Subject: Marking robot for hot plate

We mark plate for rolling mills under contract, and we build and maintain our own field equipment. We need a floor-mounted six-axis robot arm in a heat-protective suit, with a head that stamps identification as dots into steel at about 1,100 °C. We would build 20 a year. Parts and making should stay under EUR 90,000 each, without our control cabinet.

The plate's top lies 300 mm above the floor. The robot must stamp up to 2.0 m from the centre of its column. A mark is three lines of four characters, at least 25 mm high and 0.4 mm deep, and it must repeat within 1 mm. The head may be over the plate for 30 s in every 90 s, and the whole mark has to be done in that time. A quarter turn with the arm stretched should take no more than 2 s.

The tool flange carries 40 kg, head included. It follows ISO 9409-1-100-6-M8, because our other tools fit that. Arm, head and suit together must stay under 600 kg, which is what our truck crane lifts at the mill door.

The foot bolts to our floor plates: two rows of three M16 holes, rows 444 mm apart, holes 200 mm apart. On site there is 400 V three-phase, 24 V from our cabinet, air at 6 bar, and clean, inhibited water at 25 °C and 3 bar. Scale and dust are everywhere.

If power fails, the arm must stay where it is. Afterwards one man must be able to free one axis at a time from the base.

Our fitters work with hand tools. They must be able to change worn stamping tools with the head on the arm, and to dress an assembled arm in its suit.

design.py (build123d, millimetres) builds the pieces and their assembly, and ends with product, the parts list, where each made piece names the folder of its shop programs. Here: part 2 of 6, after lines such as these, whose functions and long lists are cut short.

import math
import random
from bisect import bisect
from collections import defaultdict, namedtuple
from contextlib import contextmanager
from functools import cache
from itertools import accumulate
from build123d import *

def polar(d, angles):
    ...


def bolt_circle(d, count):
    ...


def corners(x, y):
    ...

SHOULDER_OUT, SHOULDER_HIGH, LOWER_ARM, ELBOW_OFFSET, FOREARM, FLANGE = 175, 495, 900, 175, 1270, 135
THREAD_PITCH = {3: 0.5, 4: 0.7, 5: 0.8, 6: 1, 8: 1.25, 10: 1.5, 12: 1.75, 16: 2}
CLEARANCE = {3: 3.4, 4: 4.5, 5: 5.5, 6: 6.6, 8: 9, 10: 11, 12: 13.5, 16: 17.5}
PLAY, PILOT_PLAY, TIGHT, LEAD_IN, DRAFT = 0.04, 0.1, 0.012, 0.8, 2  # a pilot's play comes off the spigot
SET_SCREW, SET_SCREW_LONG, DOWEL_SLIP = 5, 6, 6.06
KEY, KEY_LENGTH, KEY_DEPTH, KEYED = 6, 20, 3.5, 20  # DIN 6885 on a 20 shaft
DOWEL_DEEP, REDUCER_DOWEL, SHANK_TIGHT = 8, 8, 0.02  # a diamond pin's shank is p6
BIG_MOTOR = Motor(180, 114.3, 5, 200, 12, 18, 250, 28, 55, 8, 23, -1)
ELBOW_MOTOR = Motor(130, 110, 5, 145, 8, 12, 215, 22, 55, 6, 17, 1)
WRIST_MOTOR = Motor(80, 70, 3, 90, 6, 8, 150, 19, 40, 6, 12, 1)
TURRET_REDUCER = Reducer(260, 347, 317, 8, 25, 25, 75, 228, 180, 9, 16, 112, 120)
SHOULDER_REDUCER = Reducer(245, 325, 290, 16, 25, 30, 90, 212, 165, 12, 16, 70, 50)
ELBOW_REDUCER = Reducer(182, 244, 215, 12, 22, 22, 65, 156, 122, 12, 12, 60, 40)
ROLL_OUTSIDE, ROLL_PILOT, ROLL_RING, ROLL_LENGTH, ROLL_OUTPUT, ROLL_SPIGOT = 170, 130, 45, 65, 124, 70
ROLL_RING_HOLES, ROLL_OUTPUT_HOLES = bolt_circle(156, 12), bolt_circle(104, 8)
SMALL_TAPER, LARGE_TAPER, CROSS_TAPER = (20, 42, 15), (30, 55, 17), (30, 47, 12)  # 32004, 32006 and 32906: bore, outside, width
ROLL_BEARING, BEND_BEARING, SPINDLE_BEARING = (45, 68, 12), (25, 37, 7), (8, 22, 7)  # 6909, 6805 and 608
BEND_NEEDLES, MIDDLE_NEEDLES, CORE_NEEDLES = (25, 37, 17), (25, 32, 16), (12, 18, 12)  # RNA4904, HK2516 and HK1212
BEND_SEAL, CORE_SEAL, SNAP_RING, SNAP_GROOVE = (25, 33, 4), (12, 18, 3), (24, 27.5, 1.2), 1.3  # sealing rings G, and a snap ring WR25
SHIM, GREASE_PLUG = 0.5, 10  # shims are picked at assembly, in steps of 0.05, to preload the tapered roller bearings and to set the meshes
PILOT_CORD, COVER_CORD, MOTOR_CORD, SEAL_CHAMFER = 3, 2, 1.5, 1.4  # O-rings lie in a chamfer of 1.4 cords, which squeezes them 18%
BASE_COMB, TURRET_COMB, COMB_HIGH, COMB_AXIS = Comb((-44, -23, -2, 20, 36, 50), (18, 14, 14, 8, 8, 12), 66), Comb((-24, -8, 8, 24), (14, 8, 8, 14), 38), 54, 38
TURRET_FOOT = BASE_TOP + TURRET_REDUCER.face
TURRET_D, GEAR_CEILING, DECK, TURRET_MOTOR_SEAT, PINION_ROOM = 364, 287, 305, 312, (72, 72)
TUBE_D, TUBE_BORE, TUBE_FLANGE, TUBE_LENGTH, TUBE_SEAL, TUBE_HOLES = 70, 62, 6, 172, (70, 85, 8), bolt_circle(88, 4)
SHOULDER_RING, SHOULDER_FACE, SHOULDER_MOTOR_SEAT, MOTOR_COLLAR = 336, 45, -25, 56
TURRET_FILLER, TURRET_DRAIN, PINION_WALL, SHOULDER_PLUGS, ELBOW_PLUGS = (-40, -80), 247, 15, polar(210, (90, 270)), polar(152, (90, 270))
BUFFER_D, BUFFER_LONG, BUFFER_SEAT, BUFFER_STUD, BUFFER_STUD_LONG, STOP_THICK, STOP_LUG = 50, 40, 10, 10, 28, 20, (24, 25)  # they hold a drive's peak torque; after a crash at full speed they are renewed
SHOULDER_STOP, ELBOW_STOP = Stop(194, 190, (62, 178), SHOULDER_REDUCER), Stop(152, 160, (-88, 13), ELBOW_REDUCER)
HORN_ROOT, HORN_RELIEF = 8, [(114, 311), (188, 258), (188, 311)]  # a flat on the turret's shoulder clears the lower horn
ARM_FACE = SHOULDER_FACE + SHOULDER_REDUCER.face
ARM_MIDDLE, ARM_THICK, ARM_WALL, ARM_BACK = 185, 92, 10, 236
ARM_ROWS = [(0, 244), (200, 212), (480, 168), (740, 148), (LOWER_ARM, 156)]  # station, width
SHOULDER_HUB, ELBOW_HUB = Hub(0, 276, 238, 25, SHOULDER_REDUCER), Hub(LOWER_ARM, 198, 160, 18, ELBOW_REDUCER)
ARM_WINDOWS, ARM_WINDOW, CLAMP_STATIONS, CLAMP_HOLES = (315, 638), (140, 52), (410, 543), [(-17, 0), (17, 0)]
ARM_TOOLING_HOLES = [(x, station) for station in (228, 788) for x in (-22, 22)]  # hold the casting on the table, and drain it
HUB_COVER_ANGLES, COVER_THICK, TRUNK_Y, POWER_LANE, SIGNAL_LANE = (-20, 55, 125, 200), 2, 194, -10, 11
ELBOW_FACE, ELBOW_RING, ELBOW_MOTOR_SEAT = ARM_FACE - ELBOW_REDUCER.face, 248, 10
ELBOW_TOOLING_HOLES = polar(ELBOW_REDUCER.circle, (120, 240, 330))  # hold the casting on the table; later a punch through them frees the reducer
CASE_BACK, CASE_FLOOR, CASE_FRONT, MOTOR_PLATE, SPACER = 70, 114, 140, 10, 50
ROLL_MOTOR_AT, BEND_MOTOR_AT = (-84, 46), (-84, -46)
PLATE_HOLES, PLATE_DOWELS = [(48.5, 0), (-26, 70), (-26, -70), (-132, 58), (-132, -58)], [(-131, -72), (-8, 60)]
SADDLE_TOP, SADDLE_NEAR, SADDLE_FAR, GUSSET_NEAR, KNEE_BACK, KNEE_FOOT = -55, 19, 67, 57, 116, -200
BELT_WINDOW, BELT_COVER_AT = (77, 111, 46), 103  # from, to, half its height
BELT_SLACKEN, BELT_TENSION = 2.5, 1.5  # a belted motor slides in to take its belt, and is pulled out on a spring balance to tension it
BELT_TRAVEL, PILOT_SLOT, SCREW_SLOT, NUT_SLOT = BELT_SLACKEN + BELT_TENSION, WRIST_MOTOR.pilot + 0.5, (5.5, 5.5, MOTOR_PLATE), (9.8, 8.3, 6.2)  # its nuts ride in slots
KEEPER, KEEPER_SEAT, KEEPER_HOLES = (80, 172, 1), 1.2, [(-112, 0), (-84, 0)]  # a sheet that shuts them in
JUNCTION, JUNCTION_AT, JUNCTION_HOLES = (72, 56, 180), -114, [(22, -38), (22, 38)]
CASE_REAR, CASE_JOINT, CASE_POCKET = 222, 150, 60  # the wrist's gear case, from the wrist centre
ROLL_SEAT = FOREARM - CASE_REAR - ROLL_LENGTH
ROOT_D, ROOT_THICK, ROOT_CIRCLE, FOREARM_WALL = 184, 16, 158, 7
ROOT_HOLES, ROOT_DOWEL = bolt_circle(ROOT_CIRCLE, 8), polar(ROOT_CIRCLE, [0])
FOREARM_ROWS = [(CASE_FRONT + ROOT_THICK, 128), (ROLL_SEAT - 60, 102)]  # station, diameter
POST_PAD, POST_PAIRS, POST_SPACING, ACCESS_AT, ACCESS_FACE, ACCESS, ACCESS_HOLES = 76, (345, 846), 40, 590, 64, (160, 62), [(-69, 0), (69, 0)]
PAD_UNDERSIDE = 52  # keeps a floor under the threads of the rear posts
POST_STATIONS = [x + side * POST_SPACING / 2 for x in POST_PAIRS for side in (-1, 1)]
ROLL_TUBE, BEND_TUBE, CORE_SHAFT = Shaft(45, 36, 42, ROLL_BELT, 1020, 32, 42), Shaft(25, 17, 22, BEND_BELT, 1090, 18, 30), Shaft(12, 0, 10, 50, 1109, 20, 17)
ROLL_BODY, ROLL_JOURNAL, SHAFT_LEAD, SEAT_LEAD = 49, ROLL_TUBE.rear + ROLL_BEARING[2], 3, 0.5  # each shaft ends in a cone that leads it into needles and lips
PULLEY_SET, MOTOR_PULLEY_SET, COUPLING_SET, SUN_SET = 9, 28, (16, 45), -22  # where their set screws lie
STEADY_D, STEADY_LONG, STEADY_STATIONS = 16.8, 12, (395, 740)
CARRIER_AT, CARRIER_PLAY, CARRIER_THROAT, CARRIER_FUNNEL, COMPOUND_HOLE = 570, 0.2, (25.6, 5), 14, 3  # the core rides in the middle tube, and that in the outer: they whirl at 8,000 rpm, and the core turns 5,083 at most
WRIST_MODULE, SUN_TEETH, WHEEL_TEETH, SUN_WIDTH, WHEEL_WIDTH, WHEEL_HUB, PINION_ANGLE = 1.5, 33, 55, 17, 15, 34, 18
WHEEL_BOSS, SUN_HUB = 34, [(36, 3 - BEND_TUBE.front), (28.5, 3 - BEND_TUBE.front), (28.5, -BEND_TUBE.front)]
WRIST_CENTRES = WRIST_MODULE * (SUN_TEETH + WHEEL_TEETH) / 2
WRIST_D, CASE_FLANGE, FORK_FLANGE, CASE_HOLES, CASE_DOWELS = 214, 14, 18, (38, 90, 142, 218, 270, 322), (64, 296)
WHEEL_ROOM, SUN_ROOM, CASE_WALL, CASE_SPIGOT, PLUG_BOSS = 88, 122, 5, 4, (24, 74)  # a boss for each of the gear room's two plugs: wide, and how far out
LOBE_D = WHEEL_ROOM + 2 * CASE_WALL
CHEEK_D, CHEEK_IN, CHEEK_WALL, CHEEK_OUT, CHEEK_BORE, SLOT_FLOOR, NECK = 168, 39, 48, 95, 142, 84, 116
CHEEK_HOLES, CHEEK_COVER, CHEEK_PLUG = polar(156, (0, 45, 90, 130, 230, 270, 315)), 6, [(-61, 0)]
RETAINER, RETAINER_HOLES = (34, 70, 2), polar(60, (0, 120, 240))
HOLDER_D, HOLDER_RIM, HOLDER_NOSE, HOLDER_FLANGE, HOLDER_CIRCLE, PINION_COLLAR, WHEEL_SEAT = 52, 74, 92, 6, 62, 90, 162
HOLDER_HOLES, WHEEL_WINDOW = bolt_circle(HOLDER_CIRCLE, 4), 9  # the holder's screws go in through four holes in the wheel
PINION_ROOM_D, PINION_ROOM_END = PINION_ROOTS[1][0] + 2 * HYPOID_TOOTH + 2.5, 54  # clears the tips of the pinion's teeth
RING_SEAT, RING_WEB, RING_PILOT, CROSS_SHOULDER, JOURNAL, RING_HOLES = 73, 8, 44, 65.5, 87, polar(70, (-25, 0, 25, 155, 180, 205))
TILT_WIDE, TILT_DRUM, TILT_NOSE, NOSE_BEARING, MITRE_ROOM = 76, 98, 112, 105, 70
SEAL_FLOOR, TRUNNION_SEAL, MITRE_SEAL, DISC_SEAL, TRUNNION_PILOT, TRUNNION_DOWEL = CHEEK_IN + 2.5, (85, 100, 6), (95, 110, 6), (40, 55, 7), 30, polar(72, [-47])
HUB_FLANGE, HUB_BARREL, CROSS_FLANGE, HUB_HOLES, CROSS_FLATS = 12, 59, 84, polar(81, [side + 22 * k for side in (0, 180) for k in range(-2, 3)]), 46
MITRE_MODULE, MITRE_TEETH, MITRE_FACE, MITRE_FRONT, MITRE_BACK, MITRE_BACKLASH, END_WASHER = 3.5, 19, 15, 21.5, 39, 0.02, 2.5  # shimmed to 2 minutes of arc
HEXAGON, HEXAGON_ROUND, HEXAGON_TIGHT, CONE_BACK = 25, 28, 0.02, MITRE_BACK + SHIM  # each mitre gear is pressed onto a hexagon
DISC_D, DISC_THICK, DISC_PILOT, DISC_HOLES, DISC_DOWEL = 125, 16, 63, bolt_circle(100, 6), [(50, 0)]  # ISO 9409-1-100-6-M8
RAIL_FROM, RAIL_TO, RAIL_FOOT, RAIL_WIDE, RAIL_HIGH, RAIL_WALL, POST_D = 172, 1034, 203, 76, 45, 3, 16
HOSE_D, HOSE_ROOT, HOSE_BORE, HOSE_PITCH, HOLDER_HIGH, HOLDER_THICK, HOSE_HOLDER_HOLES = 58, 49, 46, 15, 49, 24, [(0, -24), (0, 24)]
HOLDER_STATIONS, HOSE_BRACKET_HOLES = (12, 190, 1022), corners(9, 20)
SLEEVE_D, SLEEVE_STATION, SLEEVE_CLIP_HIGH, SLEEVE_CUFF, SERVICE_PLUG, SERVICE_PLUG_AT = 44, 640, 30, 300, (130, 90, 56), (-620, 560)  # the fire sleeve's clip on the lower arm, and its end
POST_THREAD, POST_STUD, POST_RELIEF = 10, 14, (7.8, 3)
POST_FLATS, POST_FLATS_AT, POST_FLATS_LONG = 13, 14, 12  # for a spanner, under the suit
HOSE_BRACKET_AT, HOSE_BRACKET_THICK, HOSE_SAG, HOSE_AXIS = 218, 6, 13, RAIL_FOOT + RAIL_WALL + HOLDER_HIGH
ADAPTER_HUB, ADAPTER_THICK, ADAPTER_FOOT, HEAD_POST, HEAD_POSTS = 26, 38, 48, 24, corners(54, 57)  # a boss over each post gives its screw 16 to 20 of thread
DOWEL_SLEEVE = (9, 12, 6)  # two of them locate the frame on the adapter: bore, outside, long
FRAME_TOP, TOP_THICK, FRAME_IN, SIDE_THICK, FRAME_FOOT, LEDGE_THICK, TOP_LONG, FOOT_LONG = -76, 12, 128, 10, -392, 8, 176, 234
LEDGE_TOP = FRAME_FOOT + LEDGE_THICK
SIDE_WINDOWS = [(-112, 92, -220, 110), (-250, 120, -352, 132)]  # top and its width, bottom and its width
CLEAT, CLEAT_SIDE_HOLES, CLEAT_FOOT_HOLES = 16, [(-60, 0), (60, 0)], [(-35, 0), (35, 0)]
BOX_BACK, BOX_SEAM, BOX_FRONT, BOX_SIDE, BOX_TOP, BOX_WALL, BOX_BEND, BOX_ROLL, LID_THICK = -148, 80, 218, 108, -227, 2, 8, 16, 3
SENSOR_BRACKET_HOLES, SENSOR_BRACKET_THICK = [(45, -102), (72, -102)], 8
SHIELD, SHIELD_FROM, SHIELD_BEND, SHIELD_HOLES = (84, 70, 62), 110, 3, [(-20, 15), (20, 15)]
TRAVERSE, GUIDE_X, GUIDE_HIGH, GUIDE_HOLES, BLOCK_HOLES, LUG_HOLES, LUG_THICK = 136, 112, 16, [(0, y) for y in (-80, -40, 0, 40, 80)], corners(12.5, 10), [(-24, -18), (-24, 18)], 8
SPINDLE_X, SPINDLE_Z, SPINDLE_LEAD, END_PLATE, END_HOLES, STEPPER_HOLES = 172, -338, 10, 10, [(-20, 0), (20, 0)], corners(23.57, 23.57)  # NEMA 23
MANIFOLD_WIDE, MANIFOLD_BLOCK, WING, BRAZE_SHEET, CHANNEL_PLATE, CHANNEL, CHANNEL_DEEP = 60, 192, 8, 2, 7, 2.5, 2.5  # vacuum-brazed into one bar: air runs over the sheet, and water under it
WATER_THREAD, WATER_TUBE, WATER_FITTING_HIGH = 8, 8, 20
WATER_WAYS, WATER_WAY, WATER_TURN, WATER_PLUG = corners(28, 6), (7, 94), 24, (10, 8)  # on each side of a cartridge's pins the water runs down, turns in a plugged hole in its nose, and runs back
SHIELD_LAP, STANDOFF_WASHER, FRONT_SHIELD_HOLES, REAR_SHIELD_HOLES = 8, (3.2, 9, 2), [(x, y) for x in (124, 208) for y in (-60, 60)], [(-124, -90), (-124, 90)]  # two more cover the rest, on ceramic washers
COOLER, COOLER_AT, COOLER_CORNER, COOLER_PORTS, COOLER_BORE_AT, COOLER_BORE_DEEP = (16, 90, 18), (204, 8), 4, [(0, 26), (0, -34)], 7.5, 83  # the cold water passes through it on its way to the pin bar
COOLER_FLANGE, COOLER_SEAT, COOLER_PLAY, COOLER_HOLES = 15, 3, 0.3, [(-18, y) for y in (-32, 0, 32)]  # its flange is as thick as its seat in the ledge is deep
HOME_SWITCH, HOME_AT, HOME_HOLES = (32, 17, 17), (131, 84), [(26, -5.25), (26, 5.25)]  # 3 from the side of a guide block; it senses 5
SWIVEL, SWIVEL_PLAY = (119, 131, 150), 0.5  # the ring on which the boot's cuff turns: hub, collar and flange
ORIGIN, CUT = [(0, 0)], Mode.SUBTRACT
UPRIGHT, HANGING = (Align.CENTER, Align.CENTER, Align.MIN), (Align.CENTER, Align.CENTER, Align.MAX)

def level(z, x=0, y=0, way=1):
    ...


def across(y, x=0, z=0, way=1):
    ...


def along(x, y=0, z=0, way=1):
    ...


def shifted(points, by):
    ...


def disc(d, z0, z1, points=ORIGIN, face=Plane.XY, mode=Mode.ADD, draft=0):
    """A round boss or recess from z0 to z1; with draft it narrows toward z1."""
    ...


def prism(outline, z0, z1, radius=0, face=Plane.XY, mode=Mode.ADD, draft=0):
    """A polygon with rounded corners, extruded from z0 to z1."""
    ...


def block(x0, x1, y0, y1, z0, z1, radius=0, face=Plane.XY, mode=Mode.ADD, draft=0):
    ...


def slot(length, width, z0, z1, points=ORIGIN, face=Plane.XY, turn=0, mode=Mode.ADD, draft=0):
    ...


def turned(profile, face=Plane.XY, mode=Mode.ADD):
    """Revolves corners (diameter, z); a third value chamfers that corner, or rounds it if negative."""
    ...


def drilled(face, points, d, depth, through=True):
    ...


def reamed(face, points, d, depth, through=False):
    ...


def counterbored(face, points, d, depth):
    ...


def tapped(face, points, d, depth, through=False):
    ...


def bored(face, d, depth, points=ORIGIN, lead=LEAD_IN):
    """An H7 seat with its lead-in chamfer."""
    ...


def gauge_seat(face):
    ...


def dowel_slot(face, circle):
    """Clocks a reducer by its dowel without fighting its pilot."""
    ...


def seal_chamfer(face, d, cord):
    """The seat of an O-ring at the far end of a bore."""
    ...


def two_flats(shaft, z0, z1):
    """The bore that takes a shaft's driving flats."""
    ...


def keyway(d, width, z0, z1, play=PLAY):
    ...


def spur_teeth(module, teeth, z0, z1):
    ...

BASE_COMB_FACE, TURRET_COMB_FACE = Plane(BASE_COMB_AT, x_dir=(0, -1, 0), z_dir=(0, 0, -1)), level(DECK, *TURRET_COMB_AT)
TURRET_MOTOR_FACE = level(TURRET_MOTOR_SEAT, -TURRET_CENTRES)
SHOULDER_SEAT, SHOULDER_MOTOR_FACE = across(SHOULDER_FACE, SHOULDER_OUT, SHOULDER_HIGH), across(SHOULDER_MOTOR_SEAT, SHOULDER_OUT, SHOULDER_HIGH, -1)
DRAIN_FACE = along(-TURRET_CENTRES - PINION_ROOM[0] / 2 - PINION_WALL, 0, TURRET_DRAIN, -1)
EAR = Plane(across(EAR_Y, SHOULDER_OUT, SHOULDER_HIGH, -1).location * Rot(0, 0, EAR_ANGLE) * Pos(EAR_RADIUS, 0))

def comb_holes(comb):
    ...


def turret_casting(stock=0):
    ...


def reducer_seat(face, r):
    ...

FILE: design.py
def make_turret():
    m = BIG_MOTOR
    with BuildPart() as turret:
        add(turret_casting())
        reducer_seat(level(TURRET_FOOT, way=-1), TURRET_REDUCER)
        bored(level(GEAR_CEILING, way=-1), TUBE_D + 6, DECK - GEAR_CEILING, lead=0)
        bored(level(GEAR_CEILING, way=-1), TUBE_SEAL[1], TUBE_SEAL[2] + 1)
        bored(TURRET_MOTOR_FACE, m.pilot, m.spigot + 1, lead=SEAL_CHAMFER * MOTOR_CORD)
        bored(TURRET_MOTOR_FACE, *PINION_ROOM, lead=0)
        tapped(TURRET_MOTOR_FACE, bolt_circle(m.circle, 4), m.screw, 15)
        drilled(EAR.offset(ARM_WALL), CLAMP_HOLES, CLEARANCE[6], ARM_WALL)
        tapped(level(DECK), [TURRET_FILLER], GREASE_PLUG, DECK - GEAR_CEILING, through=True)
        tapped(DRAIN_FACE, ORIGIN, GREASE_PLUG, PINION_WALL + 1, through=True)
        reducer_seat(SHOULDER_SEAT, SHOULDER_REDUCER)
        bored(SHOULDER_SEAT.offset(2 - SHOULDER_FACE), m.pilot, 2 - SHOULDER_MOTOR_SEAT, lead=0)
        seal_chamfer(SHOULDER_MOTOR_FACE, m.pilot, MOTOR_CORD)
        tapped(SHOULDER_MOTOR_FACE, bolt_circle(m.circle, 4), m.screw, 15)
        tapped(SHOULDER_MOTOR_FACE, SHOULDER_PLUGS, GREASE_PLUG, 2 - SHOULDER_MOTOR_SEAT, through=True)
        tapped(TURRET_COMB_FACE, comb_holes(TURRET_COMB), 6, 13)
        gauge_seat(across(-TURRET_D / 2, 0, TURRET_FOOT + 16, -1))
        gauge_seat(along(SHOULDER_OUT + SHOULDER_RING / 2, SHOULDER_FACE - 15, SHOULDER_HIGH))
    return turret.part


HORN_BACK = STOP_LUG[0] + BUFFER_LONG + BUFFER_SEAT


def horn_faces(stop):
    """Each faces the flank of the arm's lug, so that its buffer is squeezed end on."""
    return [Plane(Rot(0, 0, end) * across(side * HORN_BACK, stop.radius, STOP_THICK / 2, -side).location) for end, side in zip(stop.ends, (1, -1))]


def stop_plate(stop):
    """A ring under all the screws of a reducer's case, which take the buffer's torque; the case's spigot takes its thrust."""
    r, tip, middle = stop.reducer, stop.radius + BUFFER_D / 2, (stop.ends[1] - stop.ends[0]) / 2
    horn = [(math.sqrt(r.circle**2 / 4 - HORN_BACK**2), HORN_BACK), (tip, HORN_BACK), (tip - 6, HORN_BACK + 22), *polar(2 * stop.back, (middle - 12, middle)), *polar(r.circle, (middle, middle - 12))]
    with BuildPart() as plate:
        with BuildSketch() as outline:
            Circle(r.outside / 2)
            for end, side in zip(stop.ends, (1, -1)):
                with Locations(Rot(0, 0, end)):
                    Polygon(*[(x, side * y) for x, y in horn[::side]], align=None)
                fillet(outline.vertices().sort_by_distance((Rot(0, 0, end) * Pos(horn[0][0], side * HORN_BACK)).position)[0], HORN_ROOT)
        extrude(amount=STOP_THICK)
        bored(level(0, way=-1), r.pilot, STOP_THICK)
        drilled(level(STOP_THICK), bolt_circle(r.circle, r.screws), CLEARANCE[12], STOP_THICK)
        for face in horn_faces(stop):
            tapped(face, ORIGIN, BUFFER_STUD, BUFFER_STUD_LONG - BUFFER_SEAT + 3)
    return plate.part


def make_buffer_seat():
    with BuildPart() as seat:  # backs the whole buffer on the stop plate's edge
        disc(BUFFER_D, 0, BUFFER_SEAT)
        disc(CLEARANCE[BUFFER_STUD], 0, BUFFER_SEAT, mode=CUT)
    return seat.part


def make_shoulder_stop():
    return stop_plate(SHOULDER_STOP)


def make_elbow_stop():
    return stop_plate(ELBOW_STOP)


# ---------------------------------------------------------------- lower arm

SLEEVE_SEAT = across(ARM_MIDDLE + ARM_THICK / 2, 0, SLEEVE_STATION)


def arm_beam(wall):
    with BuildPart() as beam:
        for station, width in ARM_ROWS:
            with BuildSketch(level(station, 0, ARM_MIDDLE)):
                SlotOverall(width - 2 * wall, ARM_THICK - 2 * wall)
        loft()
    return beam.part


def hub_holes(hub):
    return polar((hub.outside + hub.pocket) / 2, HUB_COVER_ANGLES)


def hub_back(hub):
    return across(ARM_BACK, 0, hub.station).rotated((0, 180 * bool(hub.station), 0))


def arm_outside(stock=0):
    with BuildPart() as arm:
        add(arm_beam(0))
        for hub in (SHOULDER_HUB, ELBOW_HUB):
            for end in (ARM_FACE - stock, ARM_BACK + stock):
                disc(hub.outside, ARM_MIDDLE, end, face=across(0, 0, hub.station), draft=DRAFT)
        for station, tip in ((SHOULDER_STOP.radius, SHOULDER_FACE + 15), (LOWER_ARM - ELBOW_STOP.radius, ELBOW_FACE + 7)):  # stop lugs
            prism(corners(*STOP_LUG), ARM_FACE + 10, tip, 8, across(0, 0, station), draft=DRAFT)
            fillet(arm.edges(Select.NEW), 3)
    return arm.part


def arm_room(stock=0):
    with BuildPart() as room:
        add(arm_beam(ARM_WALL))
        for hub in (SHOULDER_HUB, ELBOW_HUB):
            axis, floor = across(0, 0, hub.station), ARM_FACE + hub.floor
            disc(hub.pocket, ARM_FACE, ARM_BACK + 10, face=axis)
            disc(hub.pocket + 16, ARM_FACE, floor - 2, face=axis, mode=CUT)
            disc(hub.reducer.out_circle + 2 * hub.reducer.out_thread, ARM_FACE, floor + stock, face=axis, mode=CUT)
            disc(hub.reducer.spigot - 6, ARM_FACE - 10, ARM_MIDDLE, face=axis)
        slot(*ARM_WINDOW, ARM_FACE - 10, ARM_MIDDLE, [(0, -station) for station in ARM_WINDOWS], across(0), 90)
        slot(90, ARM_WALL, ARM_FACE, ARM_BACK, face=across(0, 0, SHOULDER_STOP.radius), mode=CUT)  # ties both walls behind the stop lug
    return room.part


def make_lower_arm():
    with BuildPart() as arm:
        add(arm_outside())
        add(arm_room(), mode=CUT)
        for hub, side in ((SHOULDER_HUB, 1), (ELBOW_HUB, -1)):
            face, r = across(ARM_FACE, 0, hub.station, -1), hub.reducer
            bored(face, r.spigot, hub.floor)
            drilled(face, bolt_circle(r.out_circle, r.out_screws), CLEARANCE[r.out_thread], hub.floor)
            tapped(hub_back(hub), hub_holes(hub), 5, 10)
            dowel_slot(face, r.out_circle)
            gauge_seat(along(side * (hub.outside / 2 - 1), ARM_FACE + 8, hub.station, side))
        drilled(across(ARM_MIDDLE - ARM_THICK / 2, way=-1), ARM_TOOLING_HOLES, 8, ARM_THICK)
        tapped(SLEEVE_SEAT, ORIGIN, POST_THREAD, ARM_WALL, through=True)
        for station in CLAMP_STATIONS:
            drilled(across(ARM_MIDDLE + ARM_THICK / 2 + 1, 0, station), CLAMP_HOLES, CLEARANCE[6], ARM_WALL + 2)
    return arm.part


def hub_cover(hub):
    with BuildPart() as cover:
        disc(hub.outside - 5, 0, COVER_THICK)
        disc(CLEARANCE[5], 0, COVER_THICK, hub_holes(hub), mode=CUT)
    return cover.part


def make_shoulder_cover():
    return hub_cover(SHOULDER_HUB)


def make_elbow_cover():
    return hub_cover(ELBOW_HUB)


# ---------------------------------------------------------------- elbow and forearm

ELBOW_SEAT, ELBOW_MOTOR_FACE = across(ELBOW_FACE, 0, -ELBOW_OFFSET), across(ELBOW_MOTOR_SEAT, 0, -ELBOW_OFFSET, -1)
JUNCTION_FACE, ACCESS_PLANE = across(ELBOW_MOTOR_SEAT, JUNCTION_AT, -ELBOW_OFFSET, -1), across(-ACCESS_FACE, ACCESS_AT, 0, -1)
CASE_RELIEF = (-14, GUSSET_NEAR, -95, -24)  # the rim is cast low where the ring stands over it
CASE_SIDE, CASE_HALF = -141, 92
BELT_CASE = [(SADDLE_FAR, SADDLE_TOP - 10), (SADDLE_FAR, 42), (-38, CASE_HALF), (CASE_SIDE, CASE_HALF), (CASE_SIDE, -CASE_HALF), (-38, -CASE_HALF)]
PLATE_OUTLINE = [(GUSSET_NEAR - 3, -34), (GUSSET_NEAR - 3, 46), *BELT_CASE[2:], (SADDLE_NEAR - 7, SADDLE_TOP + 5)]
BELT_COVER_FACE = across(CASE_SIDE, BELT_COVER_AT, 0, -1).rotated((0, 90, 0))


def elbow_casting(stock=0):
    axis, front = across(0, 0, -ELBOW_OFFSET), CASE_FRONT - 4
    with BuildPart() as elbow:
        prism(BELT_CASE, CASE_BACK - stock, front, 16, Plane.YZ)
        block(*CASE_RELIEF, CASE_BACK - 5, CASE_BACK + 1, face=Plane.YZ, mode=CUT)
        # saddle, knee and gusset carry the belt case and the forearm's seat on the whole front half of the ring
        prism([(0, SADDLE_TOP), (front, SADDLE_TOP), (front, KNEE_FOOT), (80, -262), (0, -262)], -SADDLE_FAR, -SADDLE_NEAR, 0, Plane.XZ)
        prism([(SADDLE_NEAR + 20, -70), (-90, -70), (SADDLE_NEAR + 20, KNEE_FOOT + 4)], KNEE_BACK, front, 0, Plane.YZ)
        prism([(CASE_BACK, SADDLE_TOP), (CASE_BACK, 28), (CASE_BACK - 6, 28), (0, SADDLE_TOP)], -SADDLE_FAR, -GUSSET_NEAR, 0, Plane.XZ)
        turned([(0, ELBOW_MOTOR_SEAT + 5), (ELBOW_RING, ELBOW_MOTOR_SEAT + 5, -3), (ELBOW_RING, ELBOW_FACE + stock), (0, ELBOW_FACE + stock)], axis)
        prism([(66, -66), (66, 66), (-66, 66), (-102, 46), (-102, -46), (-66, -66)], ELBOW_MOTOR_SEAT - stock, 30, 12, axis)
        fillet(elbow.edges(Select.NEW), 2.5)
        disc(ROOT_D, CASE_FLOOR, CASE_FRONT + stock, face=Plane.YZ)
        prism([(43, -32), (43, 32), (-70, 80), (-120, 80), (-120, -80), (-70, -80)], CASE_BACK - stock, CASE_FLOOR, 30, Plane.YZ, CUT)
        fillet(elbow.faces().filter_by(Plane.YZ).sort_by_distance((CASE_FLOOR, 0, 0))[0].outer_wire().edges(), 2.5)
        block(*BELT_WINDOW[:2], -BELT_WINDOW[2], BELT_WINDOW[2], 110, -CASE_SIDE, 8, Plane.XZ, CUT)  # lets fingers and a tension gauge reach both belts
        disc(ROLL_BEARING[1] - 14, CASE_BACK, CASE_FRONT + stock, face=Plane.YZ, mode=CUT)
        turned([(0, 0), (ELBOW_MOTOR.pilot - 6, 0), (ELBOW_MOTOR.pilot - 6, 33), (ELBOW_REDUCER.pilot - 6, 33, -6), (ELBOW_REDUCER.pilot - 6, 80), (0, 80)], axis, CUT)
    return elbow.part


def make_elbow_housing():
    m, back = ELBOW_MOTOR, along(CASE_BACK, way=-1)
    with BuildPart() as elbow:
        add(elbow_casting())
        reducer_seat(ELBOW_SEAT, ELBOW_REDUCER)
        drilled(ELBOW_MOTOR_FACE.offset(-5), ELBOW_TOOLING_HOLES, 8, ELBOW_FACE - ELBOW_MOTOR_SEAT - 5)
        tapped(ELBOW_MOTOR_FACE.offset(-5), ELBOW_PLUGS, GREASE_PLUG, 18, through=True)
        bored(ELBOW_SEAT.offset(-36), m.pilot, 24, lead=0)
        seal_chamfer(ELBOW_MOTOR_FACE, m.pilot, MOTOR_CORD)
        tapped(ELBOW_MOTOR_FACE, bolt_circle(m.circle, 4), m.screw, 15)
        tapped(JUNCTION_FACE, JUNCTION_HOLES, 6, 14)
        bored(along(CASE_FRONT), ROLL_BEARING[1] - 8, CASE_FRONT - CASE_FLOOR, lead=0)
        bored(along(CASE_FRONT), ROLL_BEARING[1], ROLL_BEARING[2] + 4)
        tapped(along(CASE_FRONT), ROOT_HOLES, 10, CASE_FRONT - CASE_FLOOR + 4)
        reamed(along(CASE_FRONT), ROOT_DOWEL, 6, DOWEL_DEEP)
        tapped(back, PLATE_HOLES, 6, 14)
        reamed(back, [(y, -z) for y, z in PLATE_DOWELS], 6, 8)
        tapped(BELT_COVER_FACE, ACCESS_HOLES, 5, 10)
        gauge_seat(along(-ELBOW_RING / 2, ELBOW_FACE - 12, -ELBOW_OFFSET, -1))
    return elbow.part


def belt_slide(centre):
    """The way that a belted motor slides, and its place in the middle of its travel."""
    way = math.degrees(math.atan2(-centre[1], -centre[0]))
    return way, shifted(polar(BELT_SLACKEN - BELT_TENSION, [way]), centre)[0]


def belt_slots(top, *sizes):
    """Slots for the pilots of both belted motors, and of each of those sizes at their screws."""
    m = WRIST_MOTOR
    for way, middle in map(belt_slide, (ROLL_MOTOR_AT, BEND_MOTOR_AT)):
        slot(PILOT_SLOT + BELT_TRAVEL, PILOT_SLOT, -MOTOR_PLATE, 0, [middle], top, way, CUT)
        for length, width, depth in sizes:
            slot(length + BELT_TRAVEL, width, -depth, 0, shifted(bolt_circle(m.circle, 4), middle), top, way, CUT)


def keeper_outline(gap=0):
    return shifted(corners(KEEPER[0] / 2 + gap, KEEPER[1] / 2 + gap), (ROLL_MOTOR_AT[0], 0))


def make_nut_keeper():
    with BuildPart() as keeper:
        prism(keeper_outline(), 0, KEEPER[2], 6)
        belt_slots(level(KEEPER[2]), SCREW_SLOT)
        disc(CLEARANCE[3], 0, KEEPER[2], KEEPER_HOLES, mode=CUT)
    return keeper.part


def make_motor_plate():
    m, top = WRIST_MOTOR, level(MOTOR_PLATE)
    with BuildPart() as plate:
        prism(PLATE_OUTLINE, 0, MOTOR_PLATE, 16)
        bored(top, m.pilot, MOTOR_PLATE)
        belt_slots(top, SCREW_SLOT, NUT_SLOT)
        prism(keeper_outline(0.5), -KEEPER_SEAT, 0, 6.5, top, CUT)
        tapped(level(0, way=-1), KEEPER_HOLES, 3, MOTOR_PLATE - KEEPER_SEAT, through=True)
        tapped(top, bolt_circle(m.circle, 4), m.screw, MOTOR_PLATE, through=True)
        drilled(top, PLATE_HOLES, CLEARANCE[6], MOTOR_PLATE)
        reamed(top, PLATE_DOWELS, DOWEL_SLIP, MOTOR_PLATE, through=True)
    return plate.part


def make_motor_spacer():
    m = WRIST_MOTOR
    with BuildPart() as spacer:
        prism(corners(m.square / 2, m.square / 2), 0, SPACER, 6)
        disc(m.pilot - PLAY, -3, 0)
        bored(level(SPACER), m.pilot, 5)
        bored(level(SPACER), 46, SPACER + 3, lead=0)
        drilled(level(SPACER), bolt_circle(m.circle, 4), CLEARANCE[m.screw], SPACER)
        drilled(along(-m.square / 2, 0, SPACER - COUPLING_SET[1], -1), ORIGIN, 5, 18)  # lets a key reach the coupling
    return spacer.part


def forearm_outside(stock=0):
    (root, wide), (neck, slim) = FOREARM_ROWS
    spigot = ROLL_BEARING[1] - PLAY + 2 * stock
    with BuildPart() as forearm:
        turned([(0, CASE_FRONT - 3.5 - stock), (spigot, CASE_FRONT - 3.5 - stock), (spigot, CASE_FRONT - stock), (ROOT_D, CASE_FRONT - stock), (ROOT_D, root, -2), (wide, root, -6), (slim, neck, -40),
                (ROLL_OUTSIDE + 2, ROLL_SEAT - 22, -6), (ROLL_OUTSIDE + 2, ROLL_SEAT + stock), (0, ROLL_SEAT + stock)], along(0))
        slot(POST_SPACING + 40, 40, 40, POST_PAD + stock, [(x, 0) for x in POST_PAIRS], draft=10)
        fillet(forearm.edges(Select.NEW), 4)
        slot(ACCESS[0] + 6, ACCESS[1] + 6, -30, stock, face=ACCESS_PLANE, draft=5)
        fillet(forearm.edges(Select.NEW), 4)
    return forearm.part


def forearm_room():
    (root, wide), (neck, slim) = FOREARM_ROWS
    with BuildPart() as room:
        turned([(0, CASE_FRONT - 10), (54, CASE_FRONT - 10), (54, root), (wide - 2 * FOREARM_WALL, root + 4, -10), (slim - 2 * FOREARM_WALL, neck + 4, -20), (ROLL_PILOT - 12, ROLL_SEAT - 28, -10), (ROLL_PILOT - 12, ROLL_SEAT + 10), (0, ROLL_SEAT + 10)], along(0))
        slot(POST_SPACING + 40, 40, PAD_UNDERSIDE, POST_PAD, [(POST_PAIRS[0], 0)], mode=CUT)
        slot(ACCESS[0] - 44, ACCESS[1] - 22, -ACCESS_FACE + 10, 10, face=ACCESS_PLANE)
    return room.part


def make_forearm():
    with BuildPart() as forearm:
        add(forearm_outside())
        add(forearm_room(), mode=CUT)
        drilled(along(CASE_FRONT, way=-1), ROOT_HOLES, CLEARANCE[10], ROOT_THICK)
        bored(along(ROLL_SEAT), ROLL_PILOT, 5)
        tapped(along(ROLL_SEAT), ROLL_RING_HOLES, 6, 17)
        tapped(level(POST_PAD), [(x, 0) for x in POST_STATIONS], POST_THREAD, POST_STUD + 3)
        tapped(ACCESS_PLANE, ACCESS_HOLES, 5, 10)
        reamed(along(CASE_FRONT, way=-1), ROOT_DOWEL, DOWEL_SLIP, ROOT_THICK, through=True)
        gauge_seat(across(-ROLL_OUTSIDE / 2 - 1, ROLL_SEAT - 9, 0, -1))
    return forearm.part


def make_access_cover():
    with BuildPart() as cover:
        slot(*ACCESS, 0, COVER_THICK)
        disc(CLEARANCE[5], 0, COVER_THICK, ACCESS_HOLES, mode=CUT)
    return cover.part


BEND_BEARING_AT = BEND_TUBE.end - BEND_TUBE.front - BEND_BEARING[2]
ROLL_SEATS, BEND_SEATS = [(BEND_NEEDLES[1], BEND_NEEDLES[2])], [(CORE_SEAL[1], CORE_SEAL[2]), (CORE_NEEDLES[1], CORE_NEEDLES[2] + CORE_SEAL[2])]  # bore and depth, at the rear and at the front

def drive_shaft(s, seats=(), middle=()):
    """middle: the corners of its outside between the two ends."""
    tip = s.d - 2 * LEAD_IN
    turned([(s.bore, s.start), (tip, s.start), (s.d, s.start + SHAFT_LEAD), *middle, (s.d, s.end - SHAFT_LEAD), (tip, s.end), (s.bore, s.end)])
    for mouth, seat in zip((level(s.start, way=-1), level(s.end)), seats):
        bored(mouth, *seat, lead=SEAT_LEAD)
    for z0, z1 in ((s.start, s.start + s.rear), (s.end - s.front, s.end)):
        for side in (-1, 1):
            block(side * s.flats / 2, side * s.d, -s.d, s.d, z0, z1, mode=CUT)


def make_roll_tube():
    s = ROLL_TUBE
    rear, front = s.start + ROLL_JOURNAL, s.end - ROLL_JOURNAL
    with BuildPart() as tube:
        drive_shaft(s, ROLL_SEATS, [(s.d, rear), (ROLL_BODY, rear), (ROLL_BODY, front), (s.d, front)])
        for way in (1, -1):  # retaining compound goes in at one, round the needle carrier, until it shows at the other
            drilled(along(way * ROLL_BODY / 2, 0, CARRIER_AT + MIDDLE_NEEDLES[2], way), ORIGIN, COMPOUND_HOLE, (ROLL_BODY - s.bore) / 2 + 1)
    return tube.part


def make_bend_tube():
    s, front, rear = BEND_TUBE, BEND_BEARING_AT, BEND_BEARING_AT - SNAP_GROOVE
    with BuildPart() as tube:
        drive_shaft(s, BEND_SEATS, [(s.d, rear), (SNAP_RING[0], rear), (SNAP_RING[0], front), (s.d, front)])
    return tube.part


def make_core_shaft():
    with BuildPart() as shaft:
        drive_shaft(CORE_SHAFT)
        tapped(level(CORE_SHAFT.end), ORIGIN, 6, 16)
    return shaft.part


def make_needle_carrier():
    """Holds the middle tube's bearing at mid-span; its funnel and throat centre the tube's end before that meets the needles."""
    (_, seat, width), (throat, long), d = MIDDLE_NEEDLES, CARRIER_THROAT, ROLL_TUBE.bore - CARRIER_PLAY
    end = width + long + CARRIER_FUNNEL
    with BuildPart() as carrier:
        turned([(seat, 0, 0.5), (d, 0, 0.5), (d, end, 0.5), (d - 2, end), (throat, width + long), (throat, width), (seat, width)])
    return carrier.part


def chamfered_ring(bore, outside, width):
    with BuildPart() as ring:
        turned([(bore + PLAY, 0), (outside, 0, 1), (outside, width, 1), (bore + PLAY, width, 0.3)])
    return ring.part


def make_steady_bush():
    return chamfered_ring(CORE_SHAFT.d, STEADY_D, STEADY_LONG)


# ---------------------------------------------------------------- wrist


def make_bend_sun():
    with BuildPart() as sun:
        spur_teeth(WRIST_MODULE, SUN_TEETH, -SUN_WIDTH, 0)
        turned([(0, 0), (SUN_HUB[0][0], 0), *SUN_HUB, (0, -BEND_TUBE.front)])
        two_flats(BEND_TUBE, -BEND_TUBE.front, 0)
        tapped(along(-SUN_HUB[0][0] / 2, 0, SUN_SET, -1), ORIGIN, SET_SCREW, 7, through=True)
    return sun.part


def make_flange_sun():
    with BuildPart() as sun:
        spur_teeth(WRIST_MODULE, SUN_TEETH, -SUN_WIDTH, 0)
        two_flats(CORE_SHAFT, -SUN_WIDTH, 0)
    return sun.part


def make_wrist_wheel():
    with BuildPart() as wheel:
        spur_teeth(WRIST_MODULE, WHEEL_TEETH, 0, WHEEL_WIDTH)
        disc(WHEEL_BOSS, 0, WHEEL_HUB)
        bored(level(WHEEL_HUB), KEYED, WHEEL_HUB)
        keyway(KEYED, KEY, 0, WHEEL_HUB)
        drilled(level(0, way=-1), HOLDER_HOLES, WHEEL_WINDOW, WHEEL_WIDTH)
    return wheel.part


CASE_PLUG_FACES = [across(way * PLUG_BOSS[1], 0, 20 - CASE_POCKET, way) for way in (1, -1)]  # one to fill, one to drain


def make_gear_case():
    """The pinions lie along x; the face that meets the fork, on flange sealant, is z = 0."""
    back, top = CASE_JOINT - CASE_REAR, level(0)
    with BuildPart() as case:
        with BuildSketch() as flange:
            SlotCenterToCenter(2 * WRIST_CENTRES, LOBE_D)
            Circle(WRIST_D / 2)
            fillet(flange.vertices().filter_by(lambda v: abs(v.Y) > 1), 12)
        extrude(amount=-CASE_FLANGE)
        for wall, depth, mode in ((CASE_WALL, back, Mode.ADD), (0, -CASE_POCKET, CUT)):
            with BuildSketch() as outline:
                SlotCenterToCenter(2 * WRIST_CENTRES, WHEEL_ROOM + 2 * wall)
                Circle(SUN_ROOM / 2 + wall)
                if wall:
                    Rectangle(PLUG_BOSS[0], 2 * PLUG_BOSS[1])
                fillet(outline.vertices().filter_by(lambda v: 10 < abs(v.X) < WRIST_CENTRES - 1 and abs(v.Y) < PLUG_BOSS[1] - 1), 11)
            extrude(amount=depth, mode=mode)
        disc(ROLL_SPIGOT - PLAY, back - CASE_SPIGOT, back)
        bored(level(-CASE_POCKET), BEND_SEAL[1] - 4, CASE_SPIGOT - back - CASE_POCKET - BEND_SEAL[2], lead=0)
        bored(level(-CASE_POCKET), BEND_BEARING[1] - 4, BEND_BEARING[2] + 3, lead=0)
        bored(level(-CASE_POCKET), BEND_BEARING[1], BEND_BEARING[2] + 0.2, lead=0.5)
        bored(level(back - CASE_SPIGOT, way=-1), *BEND_SEAL[1:], lead=0.5)
        for face in CASE_PLUG_FACES:
            tapped(face, ORIGIN, GREASE_PLUG, PLUG_BOSS[1] - SUN_ROOM / 2 + 1, through=True)
        tapped(level(-CASE_POCKET), RETAINER_HOLES, 4, 10)
        drilled(level(back, way=-1), ROLL_OUTPUT_HOLES, CLEARANCE[8], -back - CASE_POCKET)
        drilled(top, polar(WRIST_D - 20, CASE_HOLES), CLEARANCE[8], CASE_FLANGE)
        reamed(top, polar(WRIST_D - 20, CASE_DOWELS), DOWEL_SLIP, CASE_FLANGE, through=True)
    return case.part


def make_bearing_retainer():
    with BuildPart() as retainer:
        add(sleeve(*RETAINER))
        disc(CLEARANCE[4], 0, RETAINER[2], RETAINER_HOLES, mode=CUT)
    return retainer.part


FORK_BACK, PINIONS, PINION_CORE = along(-CASE_JOINT, way=-1), polar(2 * WRIST_CENTRES, (-PINION_ANGLE, 180 - PINION_ANGLE)), HOLDER_D - 6


def fork_casting(stock=0):
    with BuildPart() as fork:
        prism(corners(CHEEK_OUT - 1, NECK / 2), -CASE_JOINT + 5, 0, 32, Plane.YZ)
        turned([(0, -CASE_JOINT - stock), (WRIST_D, -CASE_JOINT - stock), (WRIST_D, FORK_FLANGE - CASE_JOINT, -3), (0, FORK_FLANGE - CASE_JOINT)], along(0))
        disc(LOBE_D, -FORK_FLANGE + 3, stock, PINIONS, FORK_BACK)
        disc(CHEEK_D, -CHEEK_OUT - stock, CHEEK_OUT + stock, face=across(0))
        block(-SLOT_FLOOR + stock, CHEEK_D, stock - CHEEK_IN, CHEEK_IN - stock, -CHEEK_D, CHEEK_D, 10.5, mode=CUT)
        for way in (1, -1):
            turned([(0, CHEEK_WALL), (CHEEK_BORE - 5, CHEEK_WALL, -3), (CHEEK_BORE - 5, 100), (0, 100)], across(0, way=way), CUT)
        block(-24, 24, -44, 44, -CASE_JOINT - 5, -SLOT_FLOOR - 12, 14, Plane.YZ, CUT, DRAFT)  # cored between the pinions
        disc(PINION_CORE, PINION_COLLAR + 2 - CASE_JOINT, 5, PINIONS, FORK_BACK, CUT)
        for side in (1, -1):  # and beside them
            block(side * 27, side * 120, -side * 15, -side * 80, FORK_FLANGE - CASE_JOINT, -SLOT_FLOOR - 10, 12, Plane.YZ, CUT)
    return fork.part


def make_wrist_fork():
    back, pinions = FORK_BACK, PINIONS
    with BuildPart() as fork:
        add(fork_casting())
        for way, seal in ((1, MITRE_SEAL), (-1, TRUNNION_SEAL)):
            cheek = across(way * CHEEK_OUT, way=way)
            bored(cheek, CHEEK_BORE, CHEEK_OUT - CROSS_SHOULDER + 1.5, lead=SEAL_CHAMFER * COVER_CORD)
            bored(across(way * CHEEK_WALL, way=way), seal[1], CHEEK_WALL - SEAL_FLOOR, lead=0.5)
            bored(across(way * CHEEK_WALL, way=way), seal[0] + 4, CHEEK_WALL - CHEEK_IN, lead=0)
            tapped(cheek, CHEEK_HOLES, 5, 12)
        bored(back, HOLDER_D, CASE_JOINT - PINION_COLLAR + 1, pinions)
        drilled(back, pinions, PINION_ROOM_D, CASE_JOINT - PINION_ROOM_END, through=False)
        tapped(back, [p for at in pinions for p in shifted(polar(HOLDER_CIRCLE, range(45 - PINION_ANGLE, 360, 90)), at)], 5, 12)
        tapped(back, polar(WRIST_D - 20, [-PINION_ANGLE - a for a in CASE_HOLES]), 8, FORK_FLANGE, through=True)
        reamed(back, polar(WRIST_D - 20, [-PINION_ANGLE - a for a in CASE_DOWELS]), 6, 8)
        gauge_seat(across(pinions[1][0] - LOBE_D / 2, FORK_FLANGE / 2 - 1.5 - CASE_JOINT, -pinions[1][1], -1))
        gauge_seat(level(CHEEK_D / 2, 0, -CHEEK_WALL - 10))
    return fork.part


def make_pinion_holder():
    """Its body is a pilot in the fork, which takes the tooth force; it comes out with its bearings still preloaded."""
    _, seat, width = SMALL_TAPER
    body, under, over, end = HOLDER_D - PLAY, CASE_JOINT + SHIM, CASE_JOINT + HOLDER_FLANGE, WHEEL_SEAT - 3
    with BuildPart() as holder:
        turned([(seat, HOLDER_NOSE, 0.5), (body, HOLDER_NOSE, 1), (body, under), (HOLDER_RIM, under), (HOLDER_RIM, over, 0.5), (HOLDER_D - 1, over), (HOLDER_D - 1, end, 0.5), (seat, end, 0.5),
                (seat, WHEEL_SEAT - width), (seat - 6, WHEEL_SEAT - width), (seat - 6, PINION_COLLAR + width), (seat, PINION_COLLAR + width)])
        drilled(level(over), HOLDER_HOLES, CLEARANCE[5], over - under)
    return holder.part


def flange_shim(pilot, outside, screw, holes):
    with BuildPart() as shim:
        disc(outside, 0, SHIM)
        disc(pilot + 0.5, 0, SHIM, mode=CUT)
        disc(CLEARANCE[screw], 0, SHIM, holes, mode=CUT)
    return shim.part


def make_pinion_shim():
    return flange_shim(HOLDER_D, HOLDER_RIM, 5, HOLDER_HOLES)  # sets the pinion to the mounting distance at which it was lapped


def make_ring_shim():
    return flange_shim(RING_PILOT, CROSS_FLANGE, 8, RING_HOLES)  # sets the hypoid pair's backlash


def ring_gear_end():
    """Seat of a ring gear and journal of a cheek's bearing."""
    bore, _, width = SMALL_TAPER
    return [(RING_PILOT - PLAY, RING_SEAT), (RING_PILOT - PLAY, RING_SEAT + RING_WEB, LEAD_IN), (bore + 7, RING_SEAT + RING_WEB), (bore + 7, JOURNAL), (bore, JOURNAL), (bore, JOURNAL + width, LEAD_IN), (0, JOURNAL + width)]


def make_trunnion():
    side, d, pilot = TILT_WIDE / 2, TRUNNION_SEAL[0], TRUNNION_PILOT - PLAY
    with BuildPart() as trunnion:
        turned([(0, side - 3), (pilot, side - 3, LEAD_IN), (pilot, side), (d, side, 1), (d, RING_SEAT, 1.5), *ring_gear_end()])
        drilled(level(side, way=-1), RING_HOLES, CLEARANCE[8], RING_SEAT - side)
        reamed(level(side, way=-1), [(x, -y) for x, y in TRUNNION_DOWEL], DOWEL_SLIP, DOWEL_DEEP + 1)
    return trunnion.part


def mitre_seat(journal):
    """The end of a shaft that carries a mitre gear, as it is turned."""
    return [(0, MITRE_FRONT + SHIM), (HEXAGON_ROUND, MITRE_FRONT + SHIM, 2), (HEXAGON_ROUND, CONE_BACK), (journal, CONE_BACK, LEAD_IN)]


def mitre_stub():
    with BuildSketch(level(MITRE_FRONT)) as flats:
        Circle(HEXAGON_ROUND)
        RegularPolygon(HEXAGON / 2, 6, major_radius=False, mode=CUT)
    extrude(flats.sketch, CONE_BACK - MITRE_FRONT, mode=CUT)
    tapped(level(MITRE_FRONT + SHIM, way=-1), ORIGIN, 8, 20)


def make_cross_shaft():
    journal = CROSS_TAPER[0]
    with BuildPart() as shaft:
        turned([*mitre_seat(journal), (journal, CROSS_SHOULDER), (CROSS_FLANGE, CROSS_SHOULDER, 0.5), (CROSS_FLANGE, RING_SEAT, 0.5), *ring_gear_end()])
        prism(corners(50, CROSS_FLATS / 2), 0, 2 * JOURNAL, mode=Mode.INTERSECT)  # lets a driver reach the bearing hub's screws
        mitre_stub()
        tapped(level(RING_SEAT), RING_HOLES, 8, RING_SEAT - CROSS_SHOULDER, through=True)
    return shaft.part


HUB_RIB = (CONE_BACK + CROSS_TAPER[2], CROSS_SHOULDER - CROSS_TAPER[2])


def make_bearing_hub():
    """Carries the tilt housing on the cross shaft's two tapered roller bearings; its flange is the track of the lip seal."""
    side, seat, spigot, end = TILT_WIDE / 2, CROSS_TAPER[1], MITRE_ROOM - PLAY, CROSS_SHOULDER - 1.5
    with BuildPart() as hub:
        turned([(MITRE_ROOM - 4, side - 3), (spigot, side - 3, 0.5), (spigot, side), (MITRE_SEAL[0], side, 0.5), (MITRE_SEAL[0], side + HUB_FLANGE, 1), (HUB_BARREL, side + HUB_FLANGE), (HUB_BARREL, end, 0.5),
                (seat, end, 0.5), (seat, HUB_RIB[1]), (seat - 5, HUB_RIB[1]), (seat - 5, HUB_RIB[0]), (seat, HUB_RIB[0]), (seat, side + 2, 0.5), (MITRE_ROOM - 14, side + 2)])
        drilled(level(side + HUB_FLANGE), HUB_HOLES, CLEARANCE[5], HUB_FLANGE)
    return hub.part


COVER_SEAT = JOURNAL + SMALL_TAPER[2] + SHIM - CHEEK_OUT


def make_cheek_cover():
    seat, floor = SMALL_TAPER[1], COVER_SEAT
    with BuildPart() as cover:
        turned([(0, floor + 2), (seat - 7, floor + 2), (seat - 7, floor), (seat, floor), (seat, -5, 0.5), (CHEEK_BORE - PILOT_PLAY, -5, LEAD_IN), (CHEEK_BORE - PILOT_PLAY, 0), (CHEEK_D, 0), (CHEEK_D, CHEEK_COVER, 1),
                (110, CHEEK_COVER), (60, floor + 7), (0, floor + 7)])
        drilled(level(CHEEK_COVER), CHEEK_HOLES, CLEARANCE[5], CHEEK_COVER)
        tapped(level(CHEEK_COVER), CHEEK_PLUG, GREASE_PLUG, CHEEK_COVER + 5, through=True)
    return cover.part


def make_tilt_housing():
    """The tool's axis is z."""
    half, tail, (_, seat, width) = TILT_WIDE / 2, TILT_DRUM / 2 + 2, LARGE_TAPER
    with BuildPart() as housing:
        with BuildSketch(Plane.XZ) as outline:
            Circle(TILT_DRUM / 2)
            Polygon((-half, -tail), (half, -tail), (half, TILT_NOSE), (-half, TILT_NOSE), align=None)
            fillet(outline.vertices().filter_by(lambda v: 10 < abs(v.Y) < half), 12)
        extrude(amount=half, both=True)
        bored(level(TILT_NOSE), seat - 6, TILT_NOSE - CONE_BACK - width, lead=0)
        bored(level(TILT_NOSE), seat, TILT_NOSE - NOSE_BEARING + width)
        bored(level(-tail, way=-1), MITRE_ROOM, tail + CONE_BACK)
        bored(level(CONE_BACK, way=-1), seat, width)
        bored(across(half), MITRE_ROOM, half - 3, lead=0.5)
        tapped(across(half), HUB_HOLES, 5, 10)
        bored(across(-half, way=-1), TRUNNION_PILOT, 8, lead=0.5)
        tapped(across(-half, way=-1), RING_HOLES, 8, 14)
        reamed(across(-half, way=-1), TRUNNION_DOWEL, 6, DOWEL_DEEP)
        gauge_seat(along(-half, 0, TILT_NOSE - 12, -1))
    return housing.part


def make_tool_disc():
    back, journal = FLANGE - DISC_THICK, LARGE_TAPER[0]
    with BuildPart() as tool_disc:
        turned([*mitre_seat(journal), (journal, NOSE_BEARING), (DISC_SEAL[0], NOSE_BEARING, 1), (DISC_SEAL[0], back, 3),
                (DISC_D, back, 2), (DISC_D, FLANGE, 1), (DISC_PILOT, FLANGE, LEAD_IN), (DISC_PILOT, FLANGE - 7), (0, FLANGE - 7)])
        mitre_stub()
        tapped(level(FLANGE), DISC_HOLES, 8, DISC_THICK, through=True)
        reamed(level(FLANGE), DISC_DOWEL, 8, 9)
        gauge_seat(along(-DISC_D / 2, 0, FLANGE - DISC_THICK / 2, -1))
    return tool_disc.part


# ---------------------------------------------------------------- hose rail


def make_rail_post():
    length, (neck, relief) = RAIL_FOOT - POST_PAD, POST_RELIEF
    with BuildPart() as post:
        turned([(0, -POST_STUD), (POST_THREAD, -POST_STUD, 1), (POST_THREAD, -relief), (neck, -relief), (neck, 0), (POST_D, 0), (POST_D, length), (0, length)])
        tapped(level(length), ORIGIN, 6, 15)
        with Locations(*[(side * (POST_FLATS + POST_D) / 2, 0, POST_FLATS_AT) for side in (-1, 1)]):
            Box(POST_D, POST_D, POST_FLATS_LONG, mode=CUT)
    return post.part


TONGUE_SCREWS = shifted(HOSE_BRACKET_HOLES, (HOSE_BRACKET_AT, 0))
RAIL_CORNER, RAIL_HOLES = 12, [(x, 0) for x in POST_STATIONS] + [p for x in HOLDER_STATIONS[1:] for p in shifted(HOSE_HOLDER_HOLES, (x, 0))]


def make_hose_rail():
    with BuildPart() as rail:
        for wall, mode in ((0, Mode.ADD), (RAIL_WALL, CUT)):
            block(wall - RAIL_WIDE / 2, RAIL_WIDE / 2 - wall, wall, 2 * RAIL_HIGH, RAIL_FROM, RAIL_TO, 2 * RAIL_WALL + 1 - wall, Plane.YZ, mode)
        block(RAIL_FROM, RAIL_TO, -RAIL_HIGH, RAIL_HIGH, -RAIL_WIDE, RAIL_WIDE, RAIL_CORNER, Plane.XZ, Mode.INTERSECT)
        drilled(level(0, way=-1), RAIL_HOLES, CLEARANCE[6], RAIL_WALL)
        drilled(level(0, way=-1), TONGUE_SCREWS, CLEARANCE[5], RAIL_WALL)
    return rail.part


HOSE_CHEEK, HOSE_CHEEK_OUT, HOSE_CHEEK_HIGH, HOSE_CHEEK_BEND, TONGUE_END = (-62, 36), 54, 56, 12, HOSE_BRACKET_AT + 18
HOSE_TONGUE = [(HOSE_CHEEK[1], -34), (TONGUE_END, -34), (TONGUE_END, 34), (HOSE_CHEEK[0], 34)]


def make_hose_bracket():
    t, out = HOSE_BRACKET_THICK, HOSE_CHEEK_OUT
    with BuildPart() as bracket:
        with BuildSketch(along(HOSE_CHEEK[0])) as cheek:
            Polygon((-out, 0), (0, 0), (0, t), (t - out, t), (t - out, HOSE_CHEEK_HIGH), (-out, HOSE_CHEEK_HIGH), align=None)
            fillet(cheek.vertices().sort_by_distance((-out, 0, 0))[0], HOSE_CHEEK_BEND + t)
            fillet(cheek.vertices().sort_by_distance((t - out, t, 0))[0], HOSE_CHEEK_BEND)
        extrude(amount=HOSE_CHEEK[1] - HOSE_CHEEK[0])
        prism([(HOSE_CHEEK[0], -34), *HOSE_TONGUE[1:]], 0, t)
        drilled(level(t), [p for x in HOLDER_STATIONS[:2] for p in shifted(HOSE_HOLDER_HOLES, (x, 0))], CLEARANCE[6], t)
        tapped(level(t), TONGUE_SCREWS, 5, t, through=True)
        drilled(across(-out, HOSE_CHEEK[0] + 8, 0, -1), [(0, 26), (0, 48)], CLEARANCE[4], t)  # for cable ties
    return bracket.part


def make_holder_shim():
    with BuildPart() as shim:
        prism(corners(HOLDER_THICK / 2, 34), 0, RAIL_WALL, 3)
        disc(CLEARANCE[6], 0, RAIL_WALL, HOSE_HOLDER_HOLES, mode=CUT)
    return shim.part


# ---------------------------------------------------------------- marking head


def make_head_adapter():
    foot = level(-ADAPTER_FOOT, way=-1)
    with BuildPart() as adapter:
        prism(corners(68, 71), -ADAPTER_THICK, -ADAPTER_HUB, 14)
        disc(HEAD_POST, -ADAPTER_FOOT, -ADAPTER_THICK, HEAD_POSTS)
        disc(SWIVEL[0], -ADAPTER_HUB, 0)
        disc(DISC_PILOT - PILOT_PLAY, 0, 5)  # ISO 9409-1-100-6-M8
        drilled(level(0), DISC_HOLES, CLEARANCE[8], ADAPTER_THICK)
        counterbored(level(-ADAPTER_THICK, way=-1), DISC_HOLES, 15, ADAPTER_THICK - ADAPTER_HUB - 1)
        reamed(level(0), DISC_DOWEL, 8, 8)
        tapped(foot, HEAD_POSTS, 8, ADAPTER_FOOT - ADAPTER_HUB, through=True)
        reamed(foot, [(x, -y) for x, y in HEAD_POSTS[::2]], DOWEL_SLEEVE[1], DOWEL_SLEEVE[2] / 2)
    return adapter.part


def make_head_post():
    length, seat = -FRAME_TOP - ADAPTER_FOOT, DOWEL_SLEEVE[1] + PILOT_PLAY
    with BuildPart() as post:
        turned([(CLEARANCE[8], 0), (HEAD_POST, 0, 0.5), (HEAD_POST, length, 0.5), (seat, length, 0.5), (seat, length - 4), (CLEARANCE[8], length - 4)])
    return post.part


def make_top_plate():
    with BuildPart() as plate:
        Box(TOP_LONG, 2 * FRAME_IN, TOP_THICK, align=UPRIGHT)
        drilled(level(TOP_THICK), HEAD_POSTS, CLEARANCE[8], TOP_THICK)
        tapped(level(TOP_THICK), SENSOR_BRACKET_HOLES, 5, TOP_THICK, through=True)
    return plate.part


def make_side_plate():
    trapezium = lambda top, narrow, bottom, wide: [(-wide / 2, bottom), (wide / 2, bottom), (narrow / 2, top), (-narrow / 2, top)]
    with BuildPart() as plate:
        prism(trapezium(FRAME_TOP, TOP_LONG, FRAME_FOOT, FOOT_LONG), 0, SIDE_THICK)
        for window in SIDE_WINDOWS:
            prism(trapezium(*window), 0, SIDE_THICK, 18, mode=CUT)
        drilled(level(SIDE_THICK), shifted(CLEAT_SIDE_HOLES, (0, LEDGE_TOP + CLEAT / 2)), CLEARANCE[6], SIDE_THICK)
    return plate.part


LEDGE = [(-124, -FRAME_IN), (BOX_FRONT + 4, -FRAME_IN), (BOX_FRONT + 4, 140), (124, 140), (124, FRAME_IN), (-124, FRAME_IN), (BOX_BACK - 2, BOX_SIDE), (BOX_BACK - 2, -BOX_SIDE)]
COOLER_FOOT = shifted(corners((COOLER[0] + COOLER_FLANGE) / 2, COOLER[1] / 2), (-COOLER_FLANGE / 2, 0))
COOLER_POCKET = shifted(corners((COOLER[0] + COOLER_FLANGE) / 2 + COOLER_PLAY, COOLER[1] / 2 + COOLER_PLAY), (COOLER_AT[0] - COOLER_FLANGE / 2, COOLER_AT[1]))


def make_ledge():
    with BuildPart() as ledge:
        prism(LEDGE, 0, LEDGE_THICK, 4)
        prism(corners(MANIFOLD_BLOCK / 2 + 3, (TRAVERSE + MANIFOLD_WIDE) / 2 + 4), 0, LEDGE_THICK, 4, mode=CUT)
        top = level(LEDGE_THICK)
        tapped(top, [tuple((place * Pos(*p)).position)[:2] for place in CLEAT_PLACES for p in CLEAT_FOOT_HOLES], 5, LEDGE_THICK, through=True)
        drilled(top, END_PLATE_FEET, CLEARANCE[5], LEDGE_THICK)
        tapped(top, GUIDE_SCREWS + shifted(HOME_HOLES, HOME_AT) + shifted(COOLER_HOLES, COOLER_AT) + FRONT_SHIELD_HOLES + REAR_SHIELD_HOLES, 3, LEDGE_THICK, through=True)
        tapped(top, shifted(SHIELD_HOLES, (SPINDLE_X, SHIELD_FROM)), 4, LEDGE_THICK, through=True)
        prism(COOLER_POCKET, LEDGE_THICK - COOLER_SEAT, LEDGE_THICK, COOLER_CORNER, mode=CUT)  # left bare of paint
    return ledge.part


COOLER_BORE = WATER_PLUG[0] - THREAD_PITCH[WATER_PLUG[0]]
COOLER_END = across(COOLER[1] / 2, 0, COOLER_BORE_AT)


def make_cooling_block():
    """Lies in the ledge on thermal paste, and takes the heat from guides, home switch and stepper"""
    wide, long, high = COOLER
    with BuildPart() as cooler:
        prism(COOLER_FOOT, 0, high, COOLER_CORNER)
        block(-wide / 2 - COOLER_FLANGE, -wide / 2, -long / 2, long / 2, COOLER_SEAT, high, mode=CUT)
        drilled(level(COOLER_SEAT), COOLER_HOLES, CLEARANCE[3], COOLER_SEAT)
        tapped(level(high), COOLER_PORTS, WATER_THREAD, 9)
        drilled(COOLER_END, ORIGIN, COOLER_BORE, COOLER_BORE_DEEP, through=False)
        tapped(COOLER_END, ORIGIN, WATER_PLUG[0], WATER_PLUG[1] + 3)
    return cooler.part


CLEAT_PLACES = [Pos(0, side * (FRAME_IN - CLEAT / 2), LEDGE_TOP) for side in (-1, 1)] + [Pos(BOX_BACK + BOX_WALL + CLEAT / 2, 0, LEDGE_TOP) * Rot(0, 0, 90)]
BOX_IN = BOX_SIDE - BOX_WALL
END_PLATE_FEET = [p for side in (-1, 1) for p in shifted(END_HOLES, (SPINDLE_X, side * (BOX_IN - END_PLATE / 2)))]
GUIDE_SCREWS = [p for side in (-1, 1) for p in shifted(GUIDE_HOLES, (side * GUIDE_X, 0))]
